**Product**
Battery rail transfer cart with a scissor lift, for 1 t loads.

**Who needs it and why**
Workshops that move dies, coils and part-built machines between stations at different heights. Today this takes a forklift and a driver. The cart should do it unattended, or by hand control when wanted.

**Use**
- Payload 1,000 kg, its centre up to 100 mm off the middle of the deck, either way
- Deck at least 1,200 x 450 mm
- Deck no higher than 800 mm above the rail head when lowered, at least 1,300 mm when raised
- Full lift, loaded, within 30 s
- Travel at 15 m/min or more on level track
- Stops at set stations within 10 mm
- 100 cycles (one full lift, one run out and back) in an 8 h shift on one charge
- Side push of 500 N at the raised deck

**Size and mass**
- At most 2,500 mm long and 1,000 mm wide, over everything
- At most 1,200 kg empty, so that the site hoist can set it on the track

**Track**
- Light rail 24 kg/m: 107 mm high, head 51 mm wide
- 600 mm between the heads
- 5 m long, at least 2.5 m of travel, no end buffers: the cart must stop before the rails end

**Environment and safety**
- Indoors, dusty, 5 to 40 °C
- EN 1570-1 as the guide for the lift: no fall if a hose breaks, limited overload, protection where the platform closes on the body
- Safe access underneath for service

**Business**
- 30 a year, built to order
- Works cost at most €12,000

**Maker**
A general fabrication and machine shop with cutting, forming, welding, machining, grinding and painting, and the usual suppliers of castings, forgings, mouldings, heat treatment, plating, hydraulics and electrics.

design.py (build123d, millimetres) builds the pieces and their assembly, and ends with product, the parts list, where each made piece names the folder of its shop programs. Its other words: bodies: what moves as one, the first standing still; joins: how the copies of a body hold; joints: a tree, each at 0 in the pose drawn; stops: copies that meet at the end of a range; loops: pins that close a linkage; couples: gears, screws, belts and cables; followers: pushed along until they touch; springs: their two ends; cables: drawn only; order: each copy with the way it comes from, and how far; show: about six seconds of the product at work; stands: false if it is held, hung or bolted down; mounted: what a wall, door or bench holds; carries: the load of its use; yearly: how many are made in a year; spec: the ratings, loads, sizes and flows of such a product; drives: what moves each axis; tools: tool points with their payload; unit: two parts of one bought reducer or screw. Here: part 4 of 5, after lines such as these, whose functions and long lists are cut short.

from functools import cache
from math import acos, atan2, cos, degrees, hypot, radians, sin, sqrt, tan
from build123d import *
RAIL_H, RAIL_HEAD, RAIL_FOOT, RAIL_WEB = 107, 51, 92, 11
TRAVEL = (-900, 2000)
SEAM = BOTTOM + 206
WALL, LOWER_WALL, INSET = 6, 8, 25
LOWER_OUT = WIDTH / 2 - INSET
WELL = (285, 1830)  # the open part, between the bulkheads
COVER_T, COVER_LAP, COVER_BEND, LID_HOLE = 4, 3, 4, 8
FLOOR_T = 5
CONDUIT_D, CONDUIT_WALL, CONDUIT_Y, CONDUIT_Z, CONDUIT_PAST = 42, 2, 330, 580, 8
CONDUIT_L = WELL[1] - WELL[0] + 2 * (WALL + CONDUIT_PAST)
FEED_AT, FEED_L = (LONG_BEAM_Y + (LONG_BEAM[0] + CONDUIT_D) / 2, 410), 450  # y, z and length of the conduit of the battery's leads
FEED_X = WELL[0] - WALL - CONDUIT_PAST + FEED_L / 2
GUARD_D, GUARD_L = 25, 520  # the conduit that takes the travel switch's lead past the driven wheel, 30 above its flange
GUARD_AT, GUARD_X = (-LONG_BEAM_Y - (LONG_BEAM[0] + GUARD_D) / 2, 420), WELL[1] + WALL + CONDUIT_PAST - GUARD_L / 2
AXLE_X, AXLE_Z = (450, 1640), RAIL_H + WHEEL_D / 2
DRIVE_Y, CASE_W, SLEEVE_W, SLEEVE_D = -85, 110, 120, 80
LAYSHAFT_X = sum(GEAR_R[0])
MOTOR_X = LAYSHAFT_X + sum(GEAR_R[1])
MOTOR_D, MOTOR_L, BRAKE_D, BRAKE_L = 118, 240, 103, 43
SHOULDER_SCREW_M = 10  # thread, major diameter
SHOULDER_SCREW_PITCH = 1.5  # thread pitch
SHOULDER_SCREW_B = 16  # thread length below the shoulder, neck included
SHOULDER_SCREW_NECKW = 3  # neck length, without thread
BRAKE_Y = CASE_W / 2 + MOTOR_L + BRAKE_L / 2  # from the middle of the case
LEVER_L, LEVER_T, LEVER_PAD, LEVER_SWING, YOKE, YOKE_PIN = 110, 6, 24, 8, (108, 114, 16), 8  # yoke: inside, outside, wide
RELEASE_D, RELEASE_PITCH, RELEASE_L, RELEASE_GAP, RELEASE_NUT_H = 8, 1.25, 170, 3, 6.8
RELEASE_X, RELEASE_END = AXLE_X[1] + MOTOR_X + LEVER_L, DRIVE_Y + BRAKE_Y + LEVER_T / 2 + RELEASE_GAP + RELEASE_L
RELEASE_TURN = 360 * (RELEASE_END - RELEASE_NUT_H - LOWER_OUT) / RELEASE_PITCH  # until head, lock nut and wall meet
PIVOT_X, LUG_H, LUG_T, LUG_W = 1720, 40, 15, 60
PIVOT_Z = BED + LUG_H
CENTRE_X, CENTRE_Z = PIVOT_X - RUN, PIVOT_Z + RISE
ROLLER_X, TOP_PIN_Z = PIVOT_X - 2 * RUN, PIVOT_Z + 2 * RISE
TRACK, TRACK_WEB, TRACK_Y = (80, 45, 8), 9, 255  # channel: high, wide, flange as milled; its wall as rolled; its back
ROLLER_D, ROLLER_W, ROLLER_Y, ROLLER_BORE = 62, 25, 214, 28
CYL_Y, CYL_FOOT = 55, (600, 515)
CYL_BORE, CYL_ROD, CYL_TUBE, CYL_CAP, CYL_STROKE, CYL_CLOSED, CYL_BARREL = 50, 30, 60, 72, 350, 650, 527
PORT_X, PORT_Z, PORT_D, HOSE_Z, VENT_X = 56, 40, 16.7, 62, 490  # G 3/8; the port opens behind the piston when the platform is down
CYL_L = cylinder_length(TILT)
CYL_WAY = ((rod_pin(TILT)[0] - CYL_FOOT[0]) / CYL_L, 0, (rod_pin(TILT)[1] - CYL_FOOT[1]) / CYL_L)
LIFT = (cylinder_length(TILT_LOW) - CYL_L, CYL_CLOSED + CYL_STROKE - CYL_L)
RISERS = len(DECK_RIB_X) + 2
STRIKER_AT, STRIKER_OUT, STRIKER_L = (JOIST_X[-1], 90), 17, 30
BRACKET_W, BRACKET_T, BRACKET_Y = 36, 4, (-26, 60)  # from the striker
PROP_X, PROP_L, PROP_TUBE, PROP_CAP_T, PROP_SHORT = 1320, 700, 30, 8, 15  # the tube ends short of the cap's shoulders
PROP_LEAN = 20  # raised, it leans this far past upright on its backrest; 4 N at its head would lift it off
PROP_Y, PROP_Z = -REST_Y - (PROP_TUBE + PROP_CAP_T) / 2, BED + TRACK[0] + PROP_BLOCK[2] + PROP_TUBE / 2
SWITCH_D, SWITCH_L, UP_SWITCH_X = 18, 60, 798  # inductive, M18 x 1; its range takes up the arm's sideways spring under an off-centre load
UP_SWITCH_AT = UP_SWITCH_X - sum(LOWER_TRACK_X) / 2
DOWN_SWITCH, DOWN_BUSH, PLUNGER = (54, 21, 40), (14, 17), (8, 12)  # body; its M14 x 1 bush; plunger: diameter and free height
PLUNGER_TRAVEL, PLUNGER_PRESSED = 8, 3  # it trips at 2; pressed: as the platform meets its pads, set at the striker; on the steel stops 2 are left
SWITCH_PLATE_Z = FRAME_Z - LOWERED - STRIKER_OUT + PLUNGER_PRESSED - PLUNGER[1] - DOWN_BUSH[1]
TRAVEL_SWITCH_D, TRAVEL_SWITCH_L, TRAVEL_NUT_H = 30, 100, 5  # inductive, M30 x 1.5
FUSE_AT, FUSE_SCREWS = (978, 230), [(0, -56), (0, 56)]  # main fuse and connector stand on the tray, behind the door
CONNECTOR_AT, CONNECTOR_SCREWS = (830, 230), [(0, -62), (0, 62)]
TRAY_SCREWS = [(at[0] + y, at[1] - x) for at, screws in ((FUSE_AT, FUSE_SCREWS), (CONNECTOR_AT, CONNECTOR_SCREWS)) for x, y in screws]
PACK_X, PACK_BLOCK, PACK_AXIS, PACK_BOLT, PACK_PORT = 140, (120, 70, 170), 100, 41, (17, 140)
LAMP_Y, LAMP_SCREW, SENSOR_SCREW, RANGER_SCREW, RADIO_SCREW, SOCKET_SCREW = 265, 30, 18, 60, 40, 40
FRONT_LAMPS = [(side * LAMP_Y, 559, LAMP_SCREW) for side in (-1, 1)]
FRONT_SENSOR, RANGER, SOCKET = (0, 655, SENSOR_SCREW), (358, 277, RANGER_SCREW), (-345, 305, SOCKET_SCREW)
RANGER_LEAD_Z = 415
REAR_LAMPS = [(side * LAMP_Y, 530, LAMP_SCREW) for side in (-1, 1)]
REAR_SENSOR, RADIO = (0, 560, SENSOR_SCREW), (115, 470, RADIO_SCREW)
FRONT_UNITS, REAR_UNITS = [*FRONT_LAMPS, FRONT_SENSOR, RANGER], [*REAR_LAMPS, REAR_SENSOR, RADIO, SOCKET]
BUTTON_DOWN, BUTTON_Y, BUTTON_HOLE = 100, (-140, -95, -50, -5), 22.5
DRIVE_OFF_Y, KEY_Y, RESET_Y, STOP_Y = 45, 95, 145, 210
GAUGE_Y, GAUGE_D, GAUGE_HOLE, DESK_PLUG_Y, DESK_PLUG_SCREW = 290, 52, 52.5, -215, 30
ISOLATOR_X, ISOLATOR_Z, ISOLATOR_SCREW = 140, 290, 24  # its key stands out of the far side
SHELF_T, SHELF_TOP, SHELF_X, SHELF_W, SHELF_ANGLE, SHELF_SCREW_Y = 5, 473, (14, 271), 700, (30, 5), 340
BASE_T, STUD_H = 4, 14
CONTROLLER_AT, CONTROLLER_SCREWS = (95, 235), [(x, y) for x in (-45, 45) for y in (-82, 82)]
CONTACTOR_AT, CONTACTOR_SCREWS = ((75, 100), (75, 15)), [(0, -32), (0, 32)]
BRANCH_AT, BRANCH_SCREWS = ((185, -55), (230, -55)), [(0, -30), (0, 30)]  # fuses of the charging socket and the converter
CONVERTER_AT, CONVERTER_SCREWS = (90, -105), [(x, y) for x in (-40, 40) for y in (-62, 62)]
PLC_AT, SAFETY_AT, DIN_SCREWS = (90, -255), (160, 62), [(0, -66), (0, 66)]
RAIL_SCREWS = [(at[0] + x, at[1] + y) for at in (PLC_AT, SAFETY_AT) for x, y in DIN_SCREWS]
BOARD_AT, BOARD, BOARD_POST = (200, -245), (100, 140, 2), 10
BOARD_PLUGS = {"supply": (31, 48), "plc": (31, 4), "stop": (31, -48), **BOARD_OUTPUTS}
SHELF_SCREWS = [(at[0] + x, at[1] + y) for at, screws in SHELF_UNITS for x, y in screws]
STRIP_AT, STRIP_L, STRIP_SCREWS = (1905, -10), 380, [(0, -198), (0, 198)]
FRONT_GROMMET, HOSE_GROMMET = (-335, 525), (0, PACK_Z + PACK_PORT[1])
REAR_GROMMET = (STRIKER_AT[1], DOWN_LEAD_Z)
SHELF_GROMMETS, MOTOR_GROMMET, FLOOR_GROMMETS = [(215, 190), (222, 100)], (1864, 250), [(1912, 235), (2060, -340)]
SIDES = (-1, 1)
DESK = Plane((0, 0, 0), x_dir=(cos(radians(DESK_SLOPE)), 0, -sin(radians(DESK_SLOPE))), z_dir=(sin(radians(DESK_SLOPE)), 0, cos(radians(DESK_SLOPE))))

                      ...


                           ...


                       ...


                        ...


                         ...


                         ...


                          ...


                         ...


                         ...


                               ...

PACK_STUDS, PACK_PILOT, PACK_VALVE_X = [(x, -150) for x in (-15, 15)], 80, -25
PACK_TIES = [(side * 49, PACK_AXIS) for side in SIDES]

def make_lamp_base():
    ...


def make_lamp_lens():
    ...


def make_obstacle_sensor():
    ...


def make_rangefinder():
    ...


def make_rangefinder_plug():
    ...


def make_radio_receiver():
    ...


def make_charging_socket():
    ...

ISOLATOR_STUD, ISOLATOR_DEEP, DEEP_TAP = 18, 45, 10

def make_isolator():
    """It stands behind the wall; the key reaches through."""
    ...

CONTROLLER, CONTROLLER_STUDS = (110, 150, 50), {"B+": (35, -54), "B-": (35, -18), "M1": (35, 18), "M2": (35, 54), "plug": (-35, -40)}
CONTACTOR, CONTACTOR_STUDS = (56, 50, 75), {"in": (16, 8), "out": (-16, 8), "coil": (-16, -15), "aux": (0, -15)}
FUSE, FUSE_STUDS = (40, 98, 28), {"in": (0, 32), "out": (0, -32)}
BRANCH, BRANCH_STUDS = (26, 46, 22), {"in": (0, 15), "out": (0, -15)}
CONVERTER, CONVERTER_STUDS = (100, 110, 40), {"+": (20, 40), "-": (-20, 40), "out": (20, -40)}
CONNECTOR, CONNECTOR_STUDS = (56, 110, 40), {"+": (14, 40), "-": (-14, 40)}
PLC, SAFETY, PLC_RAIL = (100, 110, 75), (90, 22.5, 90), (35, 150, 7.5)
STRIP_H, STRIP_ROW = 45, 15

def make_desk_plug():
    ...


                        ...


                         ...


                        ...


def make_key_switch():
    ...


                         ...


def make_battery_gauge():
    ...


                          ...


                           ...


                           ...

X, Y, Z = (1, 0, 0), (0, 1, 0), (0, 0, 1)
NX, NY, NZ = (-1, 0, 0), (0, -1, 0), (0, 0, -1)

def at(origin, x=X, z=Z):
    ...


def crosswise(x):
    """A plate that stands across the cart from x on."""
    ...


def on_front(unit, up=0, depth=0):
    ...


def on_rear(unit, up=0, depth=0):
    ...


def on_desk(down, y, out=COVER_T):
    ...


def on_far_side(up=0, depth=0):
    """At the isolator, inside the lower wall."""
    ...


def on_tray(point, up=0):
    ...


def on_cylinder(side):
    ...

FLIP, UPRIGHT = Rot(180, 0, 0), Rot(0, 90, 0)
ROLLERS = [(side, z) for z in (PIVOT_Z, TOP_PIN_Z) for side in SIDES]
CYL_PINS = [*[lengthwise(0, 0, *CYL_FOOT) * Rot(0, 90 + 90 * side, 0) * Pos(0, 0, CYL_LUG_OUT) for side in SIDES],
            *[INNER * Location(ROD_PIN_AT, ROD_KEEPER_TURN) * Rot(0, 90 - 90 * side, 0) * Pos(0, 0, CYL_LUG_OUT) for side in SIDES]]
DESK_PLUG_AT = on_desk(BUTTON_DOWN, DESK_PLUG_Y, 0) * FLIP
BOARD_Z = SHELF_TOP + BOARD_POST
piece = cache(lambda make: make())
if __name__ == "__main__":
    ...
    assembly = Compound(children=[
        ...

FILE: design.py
        *[on_tray(point, BASE_T) * piece(make_shelf_screw) for point in TRAY_SCREWS],  # Shelf screw
        *[place * piece(make_lamp_base) for place in [*map(on_front, FRONT_LAMPS), *map(on_rear, REAR_LAMPS)]],  # Lamp base
        *[place * piece(make_lamp_lens) for place in [*map(on_front, FRONT_LAMPS), *map(on_rear, REAR_LAMPS)]],  # Lamp lens
        *[place * piece(make_obstacle_sensor) for place in (on_front(FRONT_SENSOR), on_rear(REAR_SENSOR))],  # Obstacle sensor
        on_front(RANGER) * make_rangefinder(),  # Rangefinder-1
        on_front(RANGER) * make_rangefinder_plug(),  # Rangefinder plug-1
        on_rear(RADIO) * make_radio_receiver(),  # Radio receiver-1
        on_rear(SOCKET) * make_charging_socket(),  # Charging socket-1
        on_far_side() * make_isolator(),  # Isolator-1
        *[on_far_side(side * ISOLATOR_SCREW, LOWER_WALL) * FLIP * piece(make_isolator_screw) for side in SIDES],  # Isolator screw
        *[on_front(unit, side * unit[2], WALL) * FLIP * piece(make_unit_screw) for unit in FRONT_UNITS for side in SIDES],  # Unit screw
        *[on_rear(unit, side * unit[2], WALL) * FLIP * piece(make_unit_screw) for unit in REAR_UNITS for side in SIDES],  # Unit screw
        *[on_desk(BUTTON_DOWN, DESK_PLUG_Y + side * DESK_PLUG_SCREW) * piece(make_unit_screw) for side in SIDES],  # Unit screw
        DESK_PLUG_AT * make_desk_plug(),  # Desk plug-1
        on_desk(BUTTON_DOWN, GAUGE_Y) * make_battery_gauge(),  # Battery gauge-1
        on_desk(BUTTON_DOWN, GAUGE_Y, 0) * FLIP * make_gauge_nut(),  # Gauge nut-1
        *[on_desk(BUTTON_DOWN, y) * piece(make_push_button) for y in BUTTON_Y],  # Push button
        on_desk(BUTTON_DOWN, KEY_Y) * make_key_switch(),  # Key switch-1
        on_desk(BUTTON_DOWN, KEY_Y) * make_selector_block(),  # Selector block-1
        on_desk(BUTTON_DOWN, DRIVE_OFF_Y) * make_override_key(),  # Override key-1
        on_desk(BUTTON_DOWN, DRIVE_OFF_Y) * make_override_block(),  # Override block-1
        on_desk(BUTTON_DOWN, RESET_Y) * make_reset_button(),  # Reset button-1
        on_desk(BUTTON_DOWN, STOP_Y) * make_stop_button(),  # Stop button-1
        *[on_desk(BUTTON_DOWN, y) * piece(make_contact_block) for y in (*BUTTON_Y, RESET_Y, STOP_Y)],  # Contact block
        crosswise(WELL[0] - WALL) * Pos(*FRONT_GROMMET) * piece(make_wall_grommet),  # Wall grommet-1
        crosswise(WELL[1]) * Pos(*REAR_GROMMET) * piece(make_wall_grommet),  # Wall grommet-2
        crosswise(0) * Pos(RANGER[0], RANGER_LEAD_Z) * piece(make_wall_grommet),  # Wall grommet-3
        crosswise(WELL[0] - WALL) * Pos(*HOSE_GROMMET) * make_hose_grommet(),  # Hose grommet-1
        *[Pos(*point, SEAM) * piece(make_floor_grommet) for point in FLOOR_GROMMETS],  # Floor grommet
        Pos(*MOTOR_GROMMET, SEAM) * piece(make_wide_grommet),  # Wide grommet-1
        *[Pos(*point, SHELF_TOP - SHELF_T) * piece(make_wide_grommet) for point in SHELF_GROMMETS],  # Wide grommet
        *[at((sum(WELL) / 2 + end * CONDUIT_L / 2, side * CONDUIT_Y, CONDUIT_Z), Y, (end, 0, 0)) * piece(make_conduit_bush) for side in SIDES for end in SIDES],  # Conduit bush
        *[at((FEED_X + end * FEED_L / 2, *FEED_AT), Y, (end, 0, 0)) * piece(make_conduit_bush) for end in SIDES],  # Conduit bush
        *[at((GUARD_X + end * GUARD_L / 2, *GUARD_AT), Y, (end, 0, 0)) * piece(make_small_conduit_bush) for end in SIDES],  # Small conduit bush
    ])

# ---------------------------------------------------------------- product
YELLOW, BLACK = "#f7c500 paint", "#141414 paint"
S235, S355, C45 = "mild steel S235", "structural steel S355", "steel C45"


def made(material, finish, *names):
    return {name: {"folder": name.lower().replace(" ", "_"), "material": material, "finish": finish} for name in names}


def bought(name, material, finish, grams, *threads, **more):
    return {"bought": name, "material": material, "finish": finish, "grams": grams, **({"threads": list(threads)} if threads else {}), **more}


def thread(male, d, pitch, start, end):
    return {"male": male, "d": d, "pitch": pitch, "from": list(start), "to": list(end)}


def from_inside(screw, tapped=7.5):
    return [thread(False, 4, 0.7, (0, side * screw, 0), (0, side * screw, tapped)) for side in SIDES]


def pack_ties(male, side):
    return [thread(male, 6, 1, (x, side * PACK_BLOCK[1] / 2, z), (x, side * (PACK_BLOCK[1] / 2 - (12 if male else 16)), z)) for x, z in PACK_TIES]


def pack_cavity(male):
    return thread(male, 20, 1.5, (PACK_VALVE_X, 0, PACK_BLOCK[2]), (PACK_VALVE_X, 0, PACK_BLOCK[2] - (14 if male else 18)))


def rubber(name, grams):
    return bought(name, "rubber EPDM", "black rubber", grams, flexible=True)


GEARMOTOR = "DC gear motor 48 V 0.75 kW 1500 rpm, helical gearbox 60:1, hollow shaft 60, spring-applied brake 24 V 5 N m with a release lever, and two contacts that this opens"
CYLINDER = "hydraulic cylinder 50/30 x 350, single-acting, 650 closed for a bellows, greased eye ends for 25 mm pins, 180 bar"
POWER_PACK = "hydraulic pump unit with DC motor 48 V 1.5 kW, 4 L/min, 160 bar, relief valve set and sealed at 120 bar, 5 L with sight glass, check and flow control valves, lowering solenoid 24 V 19 W with hand override"
BEARING = "spherical roller bearing 22210, 50 x 90 x 23"
LAMP, RANGEFINDER = "LED warning lamp 24 V 3 W, red", "laser rangefinder 24 V 5 W, 0.2 to 50 m, with its plug"
PLUNGER_SWITCH = "sealed limit switch with panel-mount plunger, M14 x 1, 24 V 5 A, trips at 2 of 8 mm"
BATTERY_CONNECTOR = "battery connector 80 V 120 A, two poles, keyed, with booted studs"
NECK, RING_NUT = thread(True, 22, 1.5, (0, 0, 0), (0, 0, -18)), thread(False, 22, 1.5, (0, 0, -COVER_T), (0, 0, -COVER_T - 16))

PIECES = {
    **made(S235, YELLOW, "Long beam", "Cross beam", "Pivot beam", "Cylinder beam", "Front bulkhead", "Rear bulkhead", "Conduit", "Front floor", "Rear floor", "Battery tray",
           "Tray rail", "Tray stop", "Torque plate", "Front rest post", "Rear rest post", "Rest cap", "Prop lug", "Prop block", "Prop", "Switch plate", "Lower side wall", "Upper side wall",
           "Ledge", "Rim", "Wall post", "Wall rib", "Desk cleat", "Housing seat", "Seat rib", "Seat gusset", "Front wall", "Rear wall", "Hatch strip", "Shelf angle", "Hatch",
           "Front cover", "Rear cover", "Deck side tube", "Deck front tube", "Deck joist", "Near skirt", "Far skirt", "Long riser", "Cross riser",
           "Deck plate", "Battery strap", "Keeper plate", "Striker bracket", "Prop cap", "Deck tube cap", "Tray bar",
           "Far front wall", "Far rear wall", "Battery door", "Battery cover", "Battery conduit", "Tray runner", "Stop block", "Prop foot", "Prop handle", "Travel switch plate",
           "Switch conduit", "Tray handle"),
    **made(S235, "#4d4642 paint", "Track cam"),
    **made(S355, YELLOW, "Lower track", "Near track", "Far track", "Pivot lug", "Deck lug", "Foot lug", "Rod lug", "Lifting lug", "Inner arm", "Outer arm", "Inner cross tube",
           "Outer cross tube", "Torque tube", "Lower stub axle", "Upper stub axle", "Base lug", "Pivot boss"),
    **made(C45, YELLOW, "Pivot pin", "Base pin", "Centre pin", "Cylinder pin", "Roller"),
    **made(C45, "blackened steel", "Seal collar"),
    **made(C45, BLACK, "Idle axle", "Drive axle"),
    **made("alloy steel 42CrMo4", "#2b2522 paint", "Wheel"),
    **made("ductile iron", BLACK, "Corner housing"),
    **made(S235, BLACK, "Bearing cover"),
    **made("phosphor bronze", "phosphor bronze", "Pivot bush", "Long bush"),
    **made(S235, "zinc steel", "Shelf"),
    **made("HDPE", "white plastic", "Slide strip"),
    **made("FR4", "green", "Relay board"),
    "Rail": bought("light rail 24 kg/m, GB/T 11264, 5 m", "steel", "#4d4642 paint", 122000),
    "Housing bolt": {"bought": "ISO4017 M16x60", "finish": "blackened steel"},
    "Housing washer": {"bought": "ISO7089 M16", "finish": "blackened steel"},
    "Housing nut": {"bought": "ISO7040 M16", "finish": YELLOW},
    "Cover bolt": {"bought": "ISO4017 M8x20", "finish": "blackened steel"},
    "Keeper bolt": {"bought": "ISO4017 M6x16"},
    "Striker": {"bought": "ISO4026 M8x30", "finish": "blackened steel"},
    "Striker nut": {"bought": "ISO4032 M8"},
    "Tie rod": {"bought": "ROD M8x235", "finish": "bright steel"},
    "Battery nut": {"bought": "ISO7040 M8"},
    "Tray bolt": {"bought": "ISO4017 M10x30"},
    "Slide screw": {"bought": "ISO10642 M5x16"},
    "Limiter": bought("knurled steel compression limiter for M10, 11 x 20 x 5.8", "zinc steel", "zinc steel", 10),
    "Catch bolt": {"bought": "ISO4017 M8x20"},
    "Catch sleeve": bought("steel distance tube 8.4 x 16 x 13", "zinc steel", "zinc steel", 15),
    "Release bolt": {"bought": "ISO4017 M8x170"},
    "Release nut": {"bought": "ISO4032 M8"},
    "Pivot shim": bought("set of shim rings DIN 988 30 x 42, 0.5 and 1 thick, 3 in all", "steel", "bright steel", 16),
    "Tray washer": {"bought": "ISO7089 M10"},
    "Pack bolt": {"bought": "ISO4017 M10x20"},
    "Torque bolt": bought("shoulder screw 12 x 60, M10, ISO 7379, 12.9", "alloy steel 12.9", "blackened steel", 75.7,
                          thread(True, SHOULDER_SCREW_M, SHOULDER_SCREW_PITCH, (0, 0, -SHOULDER_SCREW_NECKW), (0, 0, -SHOULDER_SCREW_B))),
    "Torque nut": {"bought": "ISO7040 M10"},
    "Prop bolt": {"bought": "ISO4017 M12x60"},
    "Twelve nut": {"bought": "ISO7040 M12"},
    "Pin washer": {"bought": "ISO7089 M20", "finish": YELLOW},
    "Pin nut": {"bought": "ISO7040 M20", "finish": YELLOW},
    "Lid screw": {"bought": "ISO7380 M6x20", "finish": YELLOW},
    "Desk screw": {"bought": "ISO7380 M6x12", "finish": YELLOW},
    "Door screw": {"bought": "ISO7380 M6x12", "finish": YELLOW},
    "Isolator screw": {"bought": "ISO7380 M4x16"},
    "Hatch screw": {"bought": "ISO10642 M6x12", "finish": YELLOW},
    "Unit screw": {"bought": "ISO7380 M4x12"},
    "Shelf screw": {"bought": "ISO7045 M5x10"},
    "Board screw": {"bought": "ISO7045 M3x6"},
    "Board post": bought("hexagon standoff M3 x 10, male and female", "brass", "nickel", 2, thread(True, 3, 0.5, (0, 0, 0), (0, 0, -6)), thread(False, 3, 0.5, (0, 0, BOARD_POST), (0, 0, BOARD_POST - 6))),
    "Switch nut": bought("lock nut M18 x 1", "brass", "nickel", 8, thread(False, SWITCH_D, 1, (0, 0, 0), (0, 0, 4))),
    "Down switch nut": bought("lock nut M14 x 1", "brass", "nickel", 3, thread(False, DOWN_BUSH[0], 1, (0, 0, 0), (0, 0, 3))),
    "Travel switch nut": bought("lock nut M30 x 1.5", "brass", "nickel", 17, thread(False, TRAVEL_SWITCH_D, 1.5, (0, 0, 0), (0, 0, TRAVEL_NUT_H))),
    "Gauge nut": bought("ring nut M52 x 1.5", "PA6", "black plastic", 12, thread(False, GAUGE_D, 1.5, (0, 0, 0), (0, 0, 12))),
    "Rivet nut": bought("blind rivet nut M6, reduced head, sheet 0.5-3, steel", "zinc steel", "zinc steel", 3.4, thread(False, 6, 1, (0, 0, -7.4), (0, 0, -13.9))),
    "Pin nipple": bought("flush cup-head grease nipple M6, DIN 3405 A", "zinc steel", YELLOW, 2, thread(True, 6, 1, (0, 0, -6), (0, 0, 0))),
    "Prop sleeve": bought("steel distance tube 12.5 x 18 x 31", "zinc steel", "zinc steel", 32),
    "Roller shim": bought("shim ring DIN 988 25 x 35 x 1", "steel", "bright steel", 4),
    "Roller bush": bought("wrapped composite bush 25 x 28 x 25", "mild steel strip with sintered bronze and PTFE lining", "tin-plated steel", 23),
    "Small circlip": bought("shaft circlip DIN 471 25 x 1.2, groove 23.9 x 1.3", "spring steel", "blackened spring steel", 2),
    "Journal circlip": bought("shaft circlip DIN 471 50 x 2, groove 47 x 2.15", "spring steel", "blackened spring steel", 10),
    "Drive circlip": bought("shaft circlip DIN 471 60 x 2, groove 57 x 2.15", "spring steel", "blackened spring steel", 13),
    "Wheel key": bought("parallel key DIN6885 A 16 x 10 x 70, steel C45", C45, "bright steel", 83),
    "Drive key": bought("parallel key DIN6885 A 18 x 11 x 70, steel C45", C45, "bright steel", 103),
    "Bearing outer ring": bought(BEARING, "bearing steel 100Cr6", "ground steel", 230),
    "Bearing inner ring": bought(BEARING, "bearing steel 100Cr6", "ground steel", 400),
    "Shaft seal": bought("rotary shaft seal 60 x 75 x 8, type A, nbr", "rubber NBR", "black rubber", 30),
    "Grease nipple": bought("straight cone-head grease nipple, M8 x 1", "zinc steel", "blackened steel", 4, thread(True, 8, 1, (0, 0, -5.5), (0, 0, 0))),
    "Rest pad": bought("polyurethane buffer 40 x 30, 90 Shore A, 900 N/mm, with stud M8 x 20", "polyurethane on steel", "black rubber", 65, thread(True, 8, 1.25, (0, 0, 0), (0, 0, -20))),
    "Wall grommet": rubber("rubber grommet for a 20 mm hole, 6 mm panel", 3),
    "Hose grommet": rubber("rubber grommet for a 70 mm hole, 6 mm panel", 11),
    "Floor grommet": rubber("rubber grommet for a 20 mm hole, 5 mm panel", 3),
    "Wide grommet": rubber("rubber grommet for a 40 mm hole, 5 mm panel", 6),
    "Battery packing": bought("self-adhesive EPDM foam tape 30 x 5, 1 m", "foam", "black foam", 20),
    "Pole cap": rubber("insulating rubber cap for a battery terminal", 5),
    "Conduit bush": rubber("push-in rubber edge bush for 42 x 2 conduit", 6),
    "Small conduit bush": rubber("push-in rubber edge bush for 25 x 2 conduit", 3),
    "Track plug": rubber("flanged push-in rubber plug for a 50 mm hole, 11 mm deep", 14),
    "Reducer case": bought(GEARMOTOR, "cast iron", "#2f66a8 paint", 17000),
    "Reducer output": bought(GEARMOTOR, "steel", "bright steel", 9500),
    "Reducer layshaft": bought(GEARMOTOR, "steel", "bright steel", 2400),
    "Motor stator": bought(GEARMOTOR, "steel", "#2f66a8 paint", 10500),
    "Motor rotor": bought(GEARMOTOR, "steel and copper", "copper", 4800),
    "Brake body": bought(GEARMOTOR, "steel", "zinc steel", 1350),
    "Brake lever": bought(GEARMOTOR, "steel", "zinc steel", 130),
    "Brake disc": bought(GEARMOTOR, "steel with linings", "black linings", 150),
    "Cylinder barrel": bought(CYLINDER, "steel", YELLOW, 6000, thread(False, PORT_D, 1.337, (PORT_X, 0, PORT_Z), (PORT_X, 0, PORT_Z - 12))),
    "Cylinder rod": bought(CYLINDER, "steel, hard chromed", "chrome", 4100),
    "Rod bellows": bought("rod bellows for a 30 mm rod, 54 outside, 70 to 420 long", "rubber CR", "black rubber", 150, flexible=True),
    "Burst valve": bought("hose burst valve G 3/8 with elbow, 350 bar", "steel", "zinc steel", 140, thread(True, PORT_D, 1.337, (0, 0, 0), (0, 0, -10))),
    "Pack block": bought(POWER_PACK, "aluminium", "aluminium", 4200, *[thread(False, 10, 1.5, (side * PACK_BOLT, 0, 0), (side * PACK_BOLT, 0, 20)) for side in SIDES],
                         *pack_ties(False, -1), *pack_ties(False, 1), pack_cavity(False)),
    "Pack motor": bought(POWER_PACK, "steel", BLACK, 8500, *pack_ties(True, -1)),
    "Pack tank": bought(POWER_PACK, "steel, with its oil", "#2f66a8 paint", 6500, *pack_ties(True, 1)),
    "Pack valve": bought(POWER_PACK, "steel", "black plastic", 400, pack_cavity(True)),
    "Battery": bought("sealed lead-acid traction battery 12 V 100 Ah, M8 terminals", "ABS, lead", "#3a3d42 plastic", 30000),
    "Motor controller": bought("DC motor controller 48 V 100 A, four-quadrant, with a key input that precharges its capacitors", "aluminium", "black anodised aluminium", 1300),
    "Contactor": bought("DC contactor 48 V 125 A with auxiliary contacts 1 NC mirror + 1 NO, coil 24 V 8 W with suppressor", "PBT", "black plastic", 450),
    "Fuse holder": bought("ANL fuse 100 A 80 V in its holder, with booted studs", "PBT", "#c0281e plastic", 150),
    "Battery socket": bought(BATTERY_CONNECTOR, "PC", "#2f66a8 plastic", 220),
    "Battery plug": bought(BATTERY_CONNECTOR, "PC", "#2f66a8 plastic", 130),
    "Safety relay": bought("safety relay 24 V 2 W, two channels, contacts 6 A, with monitored manual reset and feedback loop", "PA6", "#e8c21a plastic", 180),
    "Battery gauge": bought("battery discharge gauge 48 V, 52 mm, with a warning output at 70% discharge and a 5 A lift lock-out contact that opens at 80%", "ABS", "black plastic", 110, thread(True, GAUGE_D, 1.5, (0, 0, 0), (0, 0, -25))),
    "Desk plug": bought("keyed connector, 40 poles, 60 V 10 A, socket and plug", "PA6", "grey plastic", 160, *from_inside(DESK_PLUG_SCREW, DEEP_TAP)),
    "Travel switch": bought("inductive safety switch M30 x 1.5, 24 V, 15 mm, opens over steel", "brass", "nickel", 190, thread(True, TRAVEL_SWITCH_D, 1.5, (0, 0, 1), (0, 0, TRAVEL_SWITCH_L - 8))),
    "Charging fuse": bought("MIDI fuse 30 A 70 V in its holder", "PBT", "black plastic", 50),
    "Converter fuse": bought("blade fuse 10 A 80 V in a stud holder", "PBT", "black plastic", 50),
    "Converter": bought("DC-DC converter 48 V to 24 V, 10 A, current limited", "aluminium", "aluminium", 600),
    "DIN rail": bought("DIN rail 35 x 7.5, 150 long", "zinc steel", "zinc steel", 50),
    "PLC": bought("PLC 24 V 8 W, 18 inputs, 12 outputs, analogue output, RS-485", "PC-ABS", "#59636d plastic", 450),
    "Terminal strip": bought("terminal strip, 60 ways on two tiers, 20 A", "PA6", "grey plastic", 550),
    "Lamp base": bought(LAMP, "ABS", "white plastic", 40, *from_inside(LAMP_SCREW)),
    "Lamp lens": bought(LAMP, "PC", "#d8101c plastic", 45),
    "Obstacle sensor": bought("photoelectric obstacle sensor 24 V 3 W, 0.3 to 3 m", "PC-ABS", "#5b93bd plastic", 260, *from_inside(SENSOR_SCREW)),
    "Rangefinder": bought(RANGEFINDER, "aluminium", "#2567b0 paint", 480, *from_inside(RANGER_SCREW)),
    "Rangefinder plug": bought(RANGEFINDER, "PA6", "black plastic", 25),
    "Radio receiver": bought("radio control receiver 24 V 4 W, 433 MHz, 100 m, with a start contact, and two stop contacts that open on the transmitter's stop or loss of signal", "PA6", "black plastic", 320, *from_inside(RADIO_SCREW)),
    "Charging socket": bought("charging socket 48 V 50 A, two poles and a pilot contact that a plug opens, keyed, with a sprung lid", "PA6", "black plastic", 300, *from_inside(SOCKET_SCREW)),
    "Isolator": bought("battery isolator switch 48 V 200 A, with booted studs", "PA6", "#c0281e plastic", 280, *from_inside(ISOLATOR_SCREW, DEEP_TAP)),
    "Limit switch": bought("inductive proximity switch M18 x 1, flush, 24 V, increased range 8 mm", "brass", "nickel", 60, thread(True, SWITCH_D, 1, (0, 0, 1), (0, 0, SWITCH_L - 8))),
    "Down switch": bought(PLUNGER_SWITCH, "PBT", "#2f66a8 plastic", 70, thread(True, DOWN_BUSH[0], 1, (0, 0, 0), (0, 0, DOWN_BUSH[1]))),
    "Down plunger": bought(PLUNGER_SWITCH, "stainless steel", "bright steel", 8),
    "Push button": bought("push button head 22 mm, flush", "PA6", "#1f8f45 plastic", 15, NECK),
    "Key switch": bought("key switch head 22 mm, three positions, maintained, the key comes out in each", "zinc", "chrome", 45, NECK),
    "Override key": bought("key switch head 22 mm, two positions, spring return, with a key of its own", "zinc", "chrome", 45, NECK),
    "Reset button": bought("push button head 22 mm, flush, blue", "PA6", "#2567b0 plastic", 15, NECK),
    "Stop button": bought("emergency stop button head 22 mm, mushroom 40, twist to release", "PA6", "#d8101c plastic", 35, NECK),
    "Contact block": bought("contact block 1 NO + 2 NC, 60 V 6 A, with ring nut M22 x 1.5", "PA6", "black plastic", 25, RING_NUT),
    "Override block": bought("contact block 3 NO, 60 V 6 A, with ring nut M22 x 1.5", "PA6", "black plastic", 25, RING_NUT),
    "Selector block": bought("contact block 6 NO in two tiers, 60 V 6 A, with ring nut M22 x 1.5", "PA6", "black plastic", 50, RING_NUT),
}
PIECES["Lower track"]["threads"] = [thread(False, SWITCH_D, 1, (UP_SWITCH_AT, 0, 0), (UP_SWITCH_AT, 0, TRACK_WEB))]
PIECES["Striker bracket"]["threads"] = [thread(False, 8, 1.25, (0, 0, 0), (0, 0, BRACKET_T))]


def n(name, *numbers):
    return [f"{name}-{k}" for k in numbers]


def upto(name, last, first=1):
    return n(name, *range(first, last + 1))


def join(kind, these, those):
    return [[a, b, kind] for a in these for b in those]


def put(way, travel, *copies):
    """Copies that come from one side; they may touch each other."""
    return {"put": [c for some in copies for c in ([some] if isinstance(some, str) else some)], "from": list(way), "travel": travel}


def brought(copies, *moves):
    """Copies whose way in is several straight moves, given from their place outward."""
    return {"put": [copies] if isinstance(copies, str) else copies, "path": [list(move) for move in moves]}


def first(*copies):
    return {"put": list(copies)}


def group(name, *steps):
    return {"group": name, "steps": list(steps)}


def copies_in(steps):
    return [c for step in steps for c in (copies_in(step["steps"]) if "group" in step else step["put"]) if not c.startswith("@")]


def wheels_of(s):
    """The numbers of the two wheel stations on side s: 1 near, 2 far."""
    return s, s + 2


def out_of(s):
    return (NY, Y)[s - 1]


def into(s):
    return (Y, NY)[s - 1]


def lower_wall(w):
    """The lower wall at wheel station w."""
    return {2: "Far front wall-1", 4: "Far rear wall-1"}.get(w, "Lower side wall-1")


LONG, WALLS = n("Long beam", 1, 2), ["Front wall-1", "Rear wall-1"]
BULKHEADS = ["Front bulkhead-1", "Rear bulkhead-1"]

# All welds are MAG fillets; deck plate, skirts, tracks, the battery's cover and the fence in the tray are stitched; the rail is preheated for its cams.
# Bolts and screws without a lock nut (bearing covers, keeper plates, tray, power pack, units, shelf) are set in medium thread glue.
# The bearings' outer rings are a push fit in H7, between shoulder and cover; the covers are bedded in liquid gasket.
JOINS = [
    *join("weld", LONG, [*n("Cross beam", 1, 2), "Pivot beam-1", "Cylinder beam-1", *BULKHEADS]),
    *join("weld", ["Pivot beam-1"], n("Base lug", 1, 2)), *join("weld", ["Cylinder beam-1"], upto("Foot lug", 4)),
    *join("weld", BULKHEADS, n("Conduit", 1, 2)), *join("weld", ["Battery conduit-1"], ["Front bulkhead-1", "Long beam-2"]), *join("press", ["Battery conduit-1"], n("Conduit bush", 5, 6)),
    *join("weld", ["Switch conduit-1"], ["Rear bulkhead-1", "Long beam-1"]), *join("press", ["Switch conduit-1"], n("Small conduit bush", 1, 2)),
    *join("weld", ["Rail-1"], n("Track cam", 1, 2)), ["Lower side wall-1", "Travel switch plate-1", "weld"],
    *[[f"Rest cap-{(k + 1) // 2}", f"Stop block-{k}", "weld"] for k in range(1, 9)],
    *join("weld", ["Battery tray-1"], [*n("Tray rail", 1, 2), *upto("Tray stop", 3), *n("Tray bar", 1, 2), *upto("Tie rod", 4), "Tray handle-1", *n("Stop block", 11, 12)]),
    *[[f"Slide strip-{k}", f"Limiter-{k}", "press"] for k in (1, 2)],
    *[[f"Tray runner-{k}", other, "weld"] for k in (1, 2) for other in (f"Cross beam-{k}", f"Stop block-{8 + k}", "Lower side wall-1", lower_wall(2 * k))],
    *join("weld", ["Battery cover-1"], n("Cross beam", 1, 2)),
    *join("weld", ["Lower side wall-1"], ["Ledge-1", *upto("Cross beam", 3), "Front bulkhead-1", "Front floor-1", *WALLS]),
    *join("weld", ["Far front wall-1"], ["Ledge-2", "Cross beam-1", "Front bulkhead-1", "Front floor-1", "Front wall-1"]),
    *join("weld", ["Far rear wall-1"], ["Ledge-2", *n("Cross beam", 2, 3), "Rear wall-1"]),
    *join("weld", ["Cross beam-3"], [*n("Torque plate", 1, 2), "Rear floor-1"]),
    *join("weld", ["Rear bulkhead-1"], ["Rear floor-1", "Switch plate-1"]),
    *join("weld", ["Front bulkhead-1"], ["Front floor-1", "Shelf angle-2"]),
    *join("weld", ["Front wall-1"], ["Front floor-1", "Shelf angle-1", *n("Hatch strip", 1, 2)]),
    *join("weld", ["Prop foot-1"], ["Long beam-1", *n("Prop lug", 1, 2)]), *join("weld", ["Prop block-2"], n("Prop lug", 1, 2)), ["Lower track-1", "Prop block-1", "weld"],
    *join("weld", ["Deck plate-1"], [*n("Long riser", 1, 2), *upto("Cross riser", RISERS)]), *join("weld", ["Prop-1"], ["Prop cap-1", "Prop handle-1"]),
    *join("weld", n("Inner arm", 1, 2), [*n("Inner cross tube", 1, 2), "Torque tube-1"]),
    *join("weld", n("Outer arm", 1, 2), ["Outer cross tube-1"]), *join("weld", ["Torque tube-1"], upto("Rod lug", 4)),
    ["Deck front tube-1", "Cross riser-1", "weld"], *[[f"Deck joist-{k}", f"Cross riser-{rib}", "weld"] for k, rib in ((1, 4), (2, 7), (3, 10), (5, RISERS))],
    ["Deck joist-5", "Striker bracket-1", "weld"], *join("weld", n("Deck joist", 4, 5), n("Deck lug", 1, 2)), *join("weld", n("Long riser", 1, 2), upto("Cross riser", RISERS)),
    *[[f"Battery-{k}", f"Battery packing-{k}", "glue"] for k in range(1, 5)],
    *[[f"Lamp base-{k}", f"Lamp lens-{k}", "glue"] for k in range(1, 5)],
    *[[f"Battery-{(k + 1) // 2}", f"Pole cap-{k}", "press"] for k in range(1, 9)],
    ["PLC-1", "DIN rail-1", "snap"], ["Safety relay-1", "DIN rail-2", "snap"], ["Track plug-1", "Far track-1", "press"], ["Drive key-1", "Drive axle-1", "press"],
    *join("snap", ["Front bulkhead-1"], ["Wall grommet-1", "Hose grommet-1"]), ["Rear bulkhead-1", "Wall grommet-2", "snap"], ["Front wall-1", "Wall grommet-3", "snap"],
    *join("snap", ["Rear floor-1"], [*n("Floor grommet", 1, 2), "Wide grommet-1"]), *join("snap", ["Shelf-1"], n("Wide grommet", 2, 3)),
    *join("snap", ["Drive axle-1"], n("Drive circlip", 1, 2)),
]
for s, hand in ((1, "Near"), (2, "Far")):
    upper, side_tube = f"Upper side wall-{s}", f"Deck side tube-{s}"
    JOINS += [
        *join("weld", [f"Long beam-{s}"], [f"Lower track-{s}", f"Rear rest post-{s}", f"Pivot lug-{s}"]),
        *join("weld", [f"Front rest post-{s}"], [f"Lower track-{s}", f"Rest cap-{s}"]), [f"Rear rest post-{s}", f"Rest cap-{s + 2}", "weld"],
        *join("weld", [upper], [f"Ledge-{s}", f"Rim-{s}", f"Wall post-{s}", *n("Wall rib", 2 * s - 1, 2 * s), f"Desk cleat-{s}", *BULKHEADS, *WALLS]),
        *join("weld", [side_tube], ["Deck front tube-1", *upto("Deck joist", 5), f"{hand} track-1", f"{hand} skirt-1", f"Long riser-{s}", f"Deck tube cap-{s}"]),
        *join("crimp", [f"Rim-{s}"], n("Rivet nut", *range(s, 9, 2))),
        *join("press", [f"Conduit-{s}"], n("Conduit bush", 2 * s - 1, 2 * s)),
        [f"{hand} skirt-1", f"{hand} track-1", "weld"], [side_tube, f"Pivot lug-{2 + s}", "weld"],
        [f"Outer arm-{s}", f"Lower stub axle-{s}", "weld"], [f"Inner arm-{s}", f"Upper stub axle-{s}", "weld"],
        *join("weld", [f"Inner arm-{s}"], n("Pivot boss", 2 * s - 1, 2 * s)), *[[eye_part, f"Long bush-{k}", "press"] for k in (2 * s - 1, 2 * s) for eye_part in (f"Inner arm-{s}", f"Pivot boss-{k}")],
        *join("press", [f"Outer arm-{s}"], n("Pivot bush", 2 * s - 1, 2 * s, 2 * s + 3, 2 * s + 4)),
        [f"Cylinder rod-{s}", f"Rod bellows-{s}", "clamp"], *join("weld", [f"Ledge-{s}"], [*upto("Cross beam", 3), *BULKHEADS, *WALLS, "Rear floor-1", f"Wall post-{s}", *n("Wall rib", 2 * s - 1, 2 * s)]),
        [f"Lower stub axle-{s}", f"Small circlip-{s}", "snap"], [f"Upper stub axle-{s}", f"Small circlip-{s + 2}", "snap"],
    ]
    for w, axle in zip(wheels_of(s), ("Idle axle-1", "Drive axle-1")):
        stiffeners = [*n("Seat rib", 2 * w - 1, 2 * w), f"Seat gusset-{w}"]
        JOINS += [
            *join("weld", [lower_wall(w)], [f"Housing seat-{w}", *stiffeners, f"Lifting lug-{w}"]), *join("weld", [f"Housing seat-{w}"], stiffeners),
            *join("press", [axle], [f"Wheel-{w}", f"Wheel key-{w}", f"Seal collar-{w}", f"Bearing inner ring-{w}"]), [axle, f"Journal circlip-{w}", "snap"],
            [f"Corner housing-{w}", f"Shaft seal-{w}", "press"],
        ]
JOINS += [[f"Roller-{k}", f"Roller bush-{k}", "press"] for k in range(1, 5)]


def side_steps(s):
    ws = wheels_of(s)
    return group(
        f"side {s}", first(*dict.fromkeys(map(lower_wall, ws))),
        put(NZ, 220, n("Housing seat", *ws)),
        put(out_of(s), 60, [c for w in ws for c in (*n("Seat rib", 2 * w - 1, 2 * w), f"Seat gusset-{w}", f"Lifting lug-{w}")]),
        put(Z, 40, f"Ledge-{s}"), put(out_of(s), 60, f"Upper side wall-{s}"),
        put(into(s), 80, f"Wall post-{s}", n("Wall rib", 2 * s - 1, 2 * s), f"Desk cleat-{s}"), put(Z, 60, f"Rim-{s}"))


def wheel_steps(w):
    """Wheel, housing, bearing and cover on one end of an axle."""
    out = out_of(2 - w % 2)
    return [put(Z, 30, f"Wheel key-{w}"), put(out, 140, f"Wheel-{w}"), put(out, 60, f"Seal collar-{w}"),
            group(f"housing {w}", first(f"Corner housing-{w}"), put(into(2 - w % 2), 30, f"Shaft seal-{w}")), put(out, 60, f"@housing {w}"),
            put(out, 50, f"Bearing outer ring-{w}", f"Bearing inner ring-{w}"), put(out, 30, f"Journal circlip-{w}"), put(out, 30, f"Bearing cover-{w}"),
            put(out, 30, upto("Cover bolt", 4 * w, 4 * w - 3), f"Grease nipple-{w}")]


def block_steps(k):
    return [group(f"block {k}", first(f"Battery-{k}"), {"put": [f"Battery packing-{k}"], "in_place": "wound"}), put(Z, 240, f"@block {k}")]


def frame_steps(bushed, rollers):
    """Bushes into both faces of a frame's arms, and its two rollers."""
    steps = [put(NY, 25, bushed[::2]), put(Y, 25, bushed[1::2])]
    for s, k in zip((1, 2), rollers):
        steps += [group(f"roller {k}", first(f"Roller-{k}"), put(out_of(s), 30, f"Roller bush-{k}")), put(out_of(s), 40, f"@roller {k}"),
                  put(out_of(s), 15, f"Roller shim-{k}"), put(out_of(s), 15, f"Small circlip-{k}")]
    return steps


def pin_steps(pins, nuts, shims_from, in_well=False):
    """The eyes are centred and shimmed, and the pins catch the shims. In the well a pin comes down behind its fork, and passes under the conduit."""
    steps, room = [put(shims_from, 150, upto("Pivot shim", 2 * nuts[1], 2 * nuts[0] - 1))], 100 if in_well else 35
    for s, pin, k in zip((1, 2), pins, nuts):
        out = Vector(out_of(s))
        steps += [brought(pin, 120 * out, (60, 0, 0), -40 * out, (0, 0, 400)) if in_well else put(out_of(s), 100, pin),
                  put(out_of(s), 20, f"Pin nipple-{k}"), put(into(s), room, f"Pin washer-{k}"), put(into(s), room, f"Pin nut-{k}")]
    return steps


def cylinder_steps(s):
    """A cylinder comes in from the rear, over the rods' lugs. Its bellows is stretched over the rod's eye and tied at both cuffs."""
    above = Vector(-CYL_WAY[2], 0, CYL_WAY[0])
    return [group(f"cylinder {s}", first(f"Cylinder barrel-{s}", f"Cylinder rod-{s}"), {"put": [f"Rod bellows-{s}"], "in_place": "opened"}, put(above, 30, f"Burst valve-{s}")),
            brought(f"@cylinder {s}", 80 * above, 1100 * Vector(CYL_WAY)), put(out_of(s), 68, n("Cylinder pin", s, s + 2)),
            *[brought(f"Keeper plate-{k}", 6 * Vector(way), 30 * Vector(out_of(s)), (0, 0, 250)) for k, way in ((s, NZ), (s + 2, ROD_KEEPER_WAY))],
            put(out_of(s), 25, n("Keeper bolt", 2 * s - 1, 2 * s, 2 * s + 3, 2 * s + 4))]


ROD_KEEPER_WAY = -Plane(CYL_PINS[2]).y_dir
DESK_OUT = tuple(DESK.z_dir)
DESK_IN = tuple(-DESK.z_dir)
GEARMOTOR_PARTS = ["Reducer case-1", "Reducer output-1", "Reducer layshaft-1", "Motor stator-1", "Motor rotor-1", "Brake body-1", "Brake disc-1", "Brake lever-1"]
UNDER_SHELF = len(SHELF_SCREWS) + len(RAIL_SCREWS)

ORDER = [
    first("Rail-1", "Rail-2"), put(Y, 40, n("Track cam", 1, 2)),
    group(
        "carriage",
        # the chassis is welded, then painted; the cylinders' lugs are reamed in line on their loose beam, the pivots' lugs on the open frame
        group("cylinder anchor", first("Cylinder beam-1"), put(Z, 80, upto("Foot lug", 4))),
        first("Long beam-1"), put(Y, 40, "Pivot beam-1"), put(Y, 40, "@cylinder anchor"), put(Y, 40, "Long beam-2"), put(NZ, 40, n("Cross beam", 1, 2)),
        put(Z, 80, n("Pivot lug", 1, 2), n("Base lug", 1, 2)),
        put(Z, 80, n("Lower track", 1, 2), "Prop foot-1", "Battery cover-1"), put(Z, 40, n("Prop lug", 1, 2), "Prop block-1"), put(Z, 60, "Prop block-2"),
        put(Z, 40, n("Front rest post", 1, 2), n("Rear rest post", 1, 2)), put(Z, 20, upto("Rest cap", 4)), put(Z, 20, upto("Stop block", 8)),
        put(NZ, 60, n("Tray runner", 1, 2)), put(NY, 200, n("Stop block", 9, 10)),
        put(NX, 40, "Front bulkhead-1"), put(X, 40, "Rear bulkhead-1"), put(X, 1600, n("Conduit", 1, 2)), put(NX, 460, "Battery conduit-1"), put(X, 530, "Switch conduit-1"),
        put(NX, 40, "Front floor-1", "Shelf angle-2", "Switch plate-1"), put(X, 40, "Rear floor-1"), put(NZ, 40, "Cross beam-3"), put(NZ, 40, n("Torque plate", 1, 2)),
        side_steps(1), put(NY, 120, "@side 1"), side_steps(2), put(Y, 120, "@side 2"),
        group("front", first("Front wall-1"), put(X, 40, n("Hatch strip", 1, 2), "Shelf angle-1")), put(NX, 80, "@front"), put(X, 40, "Rear wall-1"),
        put(NZ, 40, "Travel switch plate-1"),
        put(Z, 30, upto("Rest pad", 4), n("Floor grommet", 1, 2), "Wide grommet-1", upto("Rivet nut", 8)), put(NX, 20, upto("Wall grommet", 3), "Hose grommet-1", n("Conduit bush", 1, 3, 5), "Small conduit bush-1"),
        put(X, 20, n("Conduit bush", 2, 4, 6), "Small conduit bush-2"),
        # the wheelsets
        group("idle wheelset", first("Idle axle-1"), *wheel_steps(1), *wheel_steps(2)),
        group("driven wheelset", first("Drive axle-1"), put(Z, 30, "Drive key-1"), put(Y, 450, "Drive circlip-2"), put(NY, 450, GEARMOTOR_PARTS), put(NY, 280, "Drive circlip-1"),
              *wheel_steps(3), *wheel_steps(4)),
        put(NZ, 260, "@idle wheelset"), put(NZ, 260, "@driven wheelset"),
        put(NY, 50, n("Housing nut", 1, 2, 5, 6)), put(Y, 50, n("Housing nut", 3, 4, 7, 8)),
        *[put((way, 0, -1), 70, n(name, *numbers)) for way, numbers in ((1, (1, 3, 5, 7)), (-1, (2, 4, 6, 8))) for name in ("Housing washer", "Housing bolt")],
        put(Y, 80, "Torque bolt-1"), put(NY, 30, "Torque nut-1"),
        group("release", first("Release bolt-1"), put(NY, 170, "Release nut-1")), put(Y, 160, "@release"),
        # the units on the end walls
        put(NX, 60, "Lamp base-1", "Lamp lens-1"), put(NX, 60, "Lamp base-2", "Lamp lens-2"), put(NX, 60, "Obstacle sensor-1"), put(NX, 60, "Rangefinder-1", "Rangefinder plug-1"),
        put(X, 60, "Lamp base-3", "Lamp lens-3"), put(X, 60, "Lamp base-4", "Lamp lens-4"), put(X, 60, "Obstacle sensor-2", "Radio receiver-1", "Charging socket-1"),
        brought(upto("Unit screw", 8), (50, 0, 0), (0, -20, 0), (0, 0, 600)), brought(upto("Unit screw", 16, 9), (-30, 0, 0), (0, 0, 350)),
        brought(n("Unit screw", 17, 18), (-30, 0, 0), (0, 0, -250)),
        brought("Isolator-1", (0, -60, 0), (0, 0, 600)), put(Y, 30, n("Isolator screw", 1, 2)),

        group("final limit", first("Travel switch-1"), put(Z, 30, "Travel switch nut-1")), put(NZ, 60, "@final limit"), put(Z, 40, "Travel switch nut-2"),
        # the power pack goes in from above
        put(Z, 620, "Pack block-1", "Pack motor-1", "Pack tank-1", "Pack valve-1"), put(NZ, 30, n("Pack bolt", 1, 2)),
        put(Z, 30, "Terminal strip-1"), put(Z, 30, upto("Shelf screw", UNDER_SHELF + 6, UNDER_SHELF + 5))),
    put(Z, 200, "@carriage"),
    # the scissor; each frame is welded and reamed in line before it is bushed
    group("inner frame", first("Torque tube-1"), put((0.6, 0, 0.8), 60, upto("Rod lug", 4)), put(NY, 40, "Inner arm-1"), put(Y, 40, n("Inner cross tube", 1, 2)), put(Y, 40, "Inner arm-2"),
          put(NY, 40, "Upper stub axle-1"), put(Y, 40, "Upper stub axle-2"), put(NY, 20, n("Pivot boss", 1, 3)), put(Y, 20, n("Pivot boss", 2, 4)),
          *frame_steps(upto("Long bush", 4), (3, 4))),
    put(Z, 340, "@inner frame"), *pin_steps(n("Base pin", 1, 2), (1, 2), Z, in_well=True), *cylinder_steps(1), *cylinder_steps(2),
    group("outer frame", first("Outer cross tube-1"), put(NY, 40, "Outer arm-1"), put(Y, 40, "Outer arm-2"),
          put(NY, 40, "Lower stub axle-1"), put(Y, 40, "Lower stub axle-2"), *frame_steps(upto("Pivot bush", 8), (1, 2))),
    brought("@outer frame", (175, 0, 0), (0, 0, 1000)), *pin_steps(n("Centre pin", 1, 2), (5, 6), Z),
    group("upper switch", first("Limit switch-1"), put(Y, 20, "Switch nut-1")), brought("@upper switch", (0, -12, 0), (0, 0, 58), (0, 25, 0), (0, 0, 300)),
    group("prop", first("Prop-1"), put(Y, 20, "Prop cap-1"), put(NY, 20, "Prop handle-1"), put(NY, 40, "Prop sleeve-1")), brought("@prop", (-60, 0, 0), (0, 0, 400)),
    brought("Prop bolt-1", (0, 62, 0), (110, 0, 0), (0, -70, 0), (0, 0, 400)), brought("Twelve nut-1", (0, -20, 0), (0, 0, 400)),
    brought(["Down switch-1", "Down plunger-1"], (0, 0, -35), (0, -60, 0), (0, 0, 300)), put(Z, 30, "Down switch nut-1"),
    # the platform is welded on its back
    group("platform", first("Deck plate-1"), put(NZ, 40, n("Long riser", 1, 2)), put(NZ, 40, upto("Cross riser", RISERS)), put(NZ, 40, n("Deck side tube", 1, 2)), put(X, 20, n("Deck tube cap", 1, 2)),
          put(NZ, 90, "Deck front tube-1", n("Deck joist", 1, 2, 3, 5)), put(NZ, 90, "Deck joist-4"),
          put(NZ, 40, "Near track-1", "Far track-1", n("Pivot lug", 3, 4), n("Deck lug", 1, 2), "Striker bracket-1"), put(NY, 40, "Near skirt-1"), put(Y, 40, "Far skirt-1"), put(Y, 30, "Track plug-1"),
          put(X, 50, "Striker nut-1"), put(NZ, 40, "Striker-1")),
    brought("@platform", (400, 0, 0), (0, 0, 200)), *pin_steps(n("Pivot pin", 1, 2), (3, 4), X),
    # the electrics
    group("shelf", first("Shelf-1"), put(Z, 30, "Motor controller-1", n("Contactor", 1, 2), "Charging fuse-1", "Converter fuse-1", "Converter-1", n("DIN rail", 1, 2), upto("Board post", 4), n("Wide grommet", 2, 3)),
          put(Z, 20, upto("Shelf screw", UNDER_SHELF), "Relay board-1"), put(Z, 20, "PLC-1", "Safety relay-1", upto("Board screw", 4))),
    put(Z, 320, "@shelf"), put(Z, 20, upto("Shelf screw", UNDER_SHELF + 4, UNDER_SHELF + 1)),
    group("desk", first("Rear cover-1"), put(DESK_OUT, 30, upto("Push button", 4), "Override key-1", "Key switch-1", "Reset button-1", "Stop button-1"), put(DESK_OUT, 60, "Battery gauge-1"),
          put(DESK_IN, 60, upto("Contact block", 6), "Override block-1", "Selector block-1", "Gauge nut-1", "Desk plug-1"), put(DESK_OUT, 20, n("Unit screw", 19, 20))),
    put(Z, 160, "@desk"), put(Z, 40, "Front cover-1"), put(NX, 40, "Hatch-1"),
    put(Z, 25, upto("Lid screw", 8)), put(DESK_OUT, 25, n("Desk screw", 1, 2)), put(NX, 25, upto("Hatch screw", 4)),
    # The battery slides in from the far side, and is changed that way with the cart on its track: with door, plug and the tray's two bolts off,
    # it is drawn by its handle against the catches. Their bolts come out only once a pallet truck bears the tray's floor.
    group("battery", first("Battery tray-1"), put(Z, 60, n("Tray rail", 1, 2), n("Tray bar", 1, 2), upto("Tie rod", 4), "Tray handle-1"), put(Z, 60, upto("Tray stop", 3)), put(NZ, 40, n("Stop block", 11, 12)),
          *[step for k in (1, 2) for step in (group(f"strip {k}", first(f"Slide strip-{k}"), put(Z, 10, f"Limiter-{k}")), put(Y, 480, f"@strip {k}"))], put(NZ, 25, upto("Slide screw", 6)),
          put(Z, 30, "Fuse holder-1"), put(Z, 30, "Battery socket-1", "Battery plug-1"), put(Z, 30, upto("Shelf screw", UNDER_SHELF + 10, UNDER_SHELF + 7)),
          *[step for k in range(1, 5) for step in block_steps(k)], put(Z, 30, n("Battery strap", 1, 2), upto("Pole cap", 8)), put(Z, 30, upto("Battery nut", 4))),
    put(Y, 650, "@battery"), put(NZ, 40, n("Tray washer", 1, 2)), put(NZ, 40, n("Tray bolt", 1, 2)), put(NZ, 20, n("Catch sleeve", 1, 2)), put(NZ, 30, n("Catch bolt", 1, 2)),
    put(Y, 30, "Battery door-1"), put(Y, 25, upto("Door screw", 4)),
]
LIMBS = {
    "front wheelset": ["Idle axle-1", *[c for name in ("Wheel", "Wheel key", "Seal collar", "Bearing inner ring", "Journal circlip") for c in n(name, 1, 2)]],
    "rear wheelset": ["Drive axle-1", "Drive key-1", "Reducer output-1", *n("Drive circlip", 1, 2), *[c for name in ("Wheel", "Wheel key", "Seal collar", "Bearing inner ring", "Journal circlip") for c in n(name, 3, 4)]],
    "layshaft": ["Reducer layshaft-1"],
    "rotor": ["Motor rotor-1", "Brake disc-1"],
    "inner frame": [*n("Inner arm", 1, 2), *n("Inner cross tube", 1, 2), "Torque tube-1", *upto("Rod lug", 4), *n("Upper stub axle", 1, 2), *upto("Pivot boss", 4), *upto("Long bush", 4),
                    *n("Roller shim", 3, 4), *n("Small circlip", 3, 4), *n("Cylinder pin", 3, 4), *n("Keeper plate", 3, 4), *upto("Keeper bolt", 8, 5),
                    *n("Centre pin", 1, 2), *n("Pin nipple", 5, 6), *n("Pin washer", 5, 6), *n("Pin nut", 5, 6), *upto("Pivot shim", 12, 9)],
    "outer frame": [*n("Outer arm", 1, 2), "Outer cross tube-1", *n("Lower stub axle", 1, 2), *upto("Pivot bush", 8), *n("Roller shim", 1, 2), *n("Small circlip", 1, 2)],
    "platform": [*copies_in([step for step in ORDER if step.get("group") == "platform"]), *n("Pivot pin", 1, 2), *n("Pin nipple", 3, 4), *n("Pin washer", 3, 4), *n("Pin nut", 3, 4),
                 *upto("Pivot shim", 8, 5)],
    **{f"barrel {s}": [f"Cylinder barrel-{s}", f"Burst valve-{s}"] for s in (1, 2)},
    **{f"rod {s}": [f"Cylinder rod-{s}", f"Rod bellows-{s}"] for s in (1, 2)},
    **{f"roller {k}": [f"Roller-{k}", f"Roller bush-{k}"] for k in range(1, 5)},
    "prop": ["Prop-1", "Prop cap-1", "Prop handle-1"],
    "plunger": ["Down plunger-1"],
    "brake lever": ["Brake lever-1"],
    "release screw": ["Release bolt-1"],
    "release nut": ["Release nut-1"],
}
RAILS, CAMS = n("Rail", 1, 2), n("Track cam", 1, 2)
CART = [c for c in copies_in(ORDER) if c not in RAILS + CAMS and not any(c in limb for limb in LIMBS.values())]


def hinge(name, on, moves, x, z, y=0, **more):
    return {"name": name, "type": "hinge", "on": on, "moves": moves, "at": [x, y, z], "axis": [0, 1, 0], **more}


def along_cylinder(side, x, z=0):
    return tuple((on_cylinder(side) * Pos(x, 0, z)).position)


JOINTS = [
    {"name": "travel", "type": "slide", "on": "track", "moves": "cart", "at": [AXLE_X[1], 0, RAIL_H], "axis": [1, 0, 0], "range": list(TRAVEL), "lifts_off": True},
    hinge("front axle", "cart", "front wheelset", AXLE_X[0], AXLE_Z),
    hinge("rear axle", "cart", "rear wheelset", AXLE_X[1], AXLE_Z),
    hinge("layshaft", "cart", "layshaft", AXLE_X[1] + LAYSHAFT_X, AXLE_Z, DRIVE_Y),
    hinge("rotor", "cart", "rotor", AXLE_X[1] + MOTOR_X, AXLE_Z, DRIVE_Y + MOTOR_L / 2),
    hinge("lower pivot", "cart", "inner frame", PIVOT_X, PIVOT_Z),
    hinge("centre pin", "inner frame", "outer frame", CENTRE_X, CENTRE_Z),
    hinge("upper pivot", "outer frame", "platform", PIVOT_X, TOP_PIN_Z),
    *[hinge(f"cylinder foot {s}", "cart", f"barrel {s}", *CYL_FOOT, side * CYL_Y) for s, side in enumerate(SIDES, 1)],
    *[{"name": name, "type": "slide", "on": f"barrel {s}", "moves": f"rod {s}", "at": along_cylinder(SIDES[s - 1], CYL_BARREL), "axis": CYL_WAY, **more}
      for s, name, more in ((1, "lift", {"range": list(LIFT)}), (2, "second ram", {}))],
    *[hinge(f"roller {k}", "outer frame" if k < 3 else "inner frame", f"roller {k}", ROLLER_X, z, side * (ROLLER_Y + ROLLER_W / 2)) for k, (side, z) in enumerate(ROLLERS, 1)],
    hinge("prop", "cart", "prop", PROP_X, PROP_Z, PROP_Y, range=[0, 90 + PROP_LEAN], holds_by="hand"),
    {"name": "plunger", "type": "slide", "on": "cart", "moves": "plunger", "at": [*STRIKER_AT, SWITCH_PLATE_Z + DOWN_BUSH[1]], "axis": Z, "range": [-PLUNGER_TRAVEL, 0]},
    # to tow the cart, the lock nut is run back to the head and the bolt turned home
    {"name": "brake lever", "type": "hinge", "on": "cart", "moves": "brake lever", "at": [AXLE_X[1] + MOTOR_X, DRIVE_Y + BRAKE_Y, AXLE_Z], "axis": NZ, "range": [0, LEVER_SWING]},
    {"name": "brake release", "type": "screw", "on": "cart", "moves": "release screw", "at": [RELEASE_X, LOWER_OUT - LOWER_WALL / 2, AXLE_Z], "axis": NY, "pitch": RELEASE_PITCH,
     "range": [0, RELEASE_TURN], "after": {"release nut": RELEASE_TURN}, "holds_by": ["Release nut-1", "Far rear wall-1"]},
    {"name": "release nut", "type": "screw", "on": "release screw", "moves": "release nut", "at": [RELEASE_X, LOWER_OUT + RELEASE_NUT_H / 2, AXLE_Z], "axis": Y, "pitch": RELEASE_PITCH, "range": [0, RELEASE_TURN]},
]
LOOPS = [
    *[{"between": ["cart" if k < 3 else "platform", f"roller {k}"], "type": "slot", "along": X, "at": [ROLLER_X, side * (ROLLER_Y + ROLLER_W / 2), z], "axis": Y} for k, (side, z) in enumerate(ROLLERS, 1)],
    *[{"between": [f"rod {s}", "inner frame"], "at": along_cylinder(side, CYL_L), "axis": Y} for s, side in enumerate(SIDES, 1)],
]


def lead(d, colour, *corners):
    """A cable in the cart along straight runs, bent at four diameters' radius at each corner."""
    points = [Vector(p) for p in corners]
    ways = [(b - a).normalized() for a, b in zip(points, points[1:])]
    through = [(points[0], ways[0])]
    for corner, before, after in zip(points[1:], ways, ways[1:]):
        cut = 4 * d * tan(radians(before.get_angle(after)) / 2)
        through += [(corner - before * cut, before), (corner + after * cut, after)]
    through.append((points[-1], ways[-1]))
    kept = [step for step, following in zip(through, through[1:]) if (following[0] - step[0]).length > 1] + through[-1:]
    return {"d": d, "finish": f"{colour} rubber", "through": [["cart", [round(v, 1) for v in p], [round(v, 3) for v in way]] for p, way in kept]}


def up(point, z):
    return (point[0], point[1], z)


def arch(d, colour, start, end, top):
    return lead(d, colour, start, up(start, top), up(end, top), end)


def stud(place, size, studs, name):
    return (place[0] + studs[name][0], place[1] + studs[name][1], SHELF_TOP + BASE_T + size[2] + STUD_H)


def controller(name): return stud(CONTROLLER_AT, CONTROLLER, CONTROLLER_STUDS, name)
def main(name): return stud(CONTACTOR_AT[0], CONTACTOR, CONTACTOR_STUDS, name)
def pump(name): return stud(CONTACTOR_AT[1], CONTACTOR, CONTACTOR_STUDS, name)
def tray_stud(place, size, spot): return tuple((on_tray(place) * Pos(*spot, BASE_T + size[2] + STUD_H)).position)
def fuse(name): return tray_stud(FUSE_AT, FUSE, FUSE_STUDS[name])
def connector(name): return tray_stud(CONNECTOR_AT, CONNECTOR, CONNECTOR_STUDS[name])
def safety(row, y=0, x=0): return (SAFETY_AT[0] + row * (SAFETY[0] / 2 - 10) + x, SAFETY_AT[1] + y, SHELF_TOP + SAFETY[2] - 10)
def branch(k, name): return stud(BRANCH_AT[k], BRANCH, BRANCH_STUDS, name)
def converter(name): return stud(CONVERTER_AT, CONVERTER, CONVERTER_STUDS, name)
def board(name, x=0): return (BOARD_AT[0] + BOARD_PLUGS[name][0] + x, BOARD_AT[1] + BOARD_PLUGS[name][1], BOARD_Z + BOARD[2])
def plc(row, y): return (PLC_AT[0] + row * 40, PLC_AT[1] + y, SHELF_TOP + PLC[2] - 10)
def strip(row, y): return (STRIP_AT[0] + row * STRIP_ROW, y, SEAM + FLOOR_T + STRIP_H)
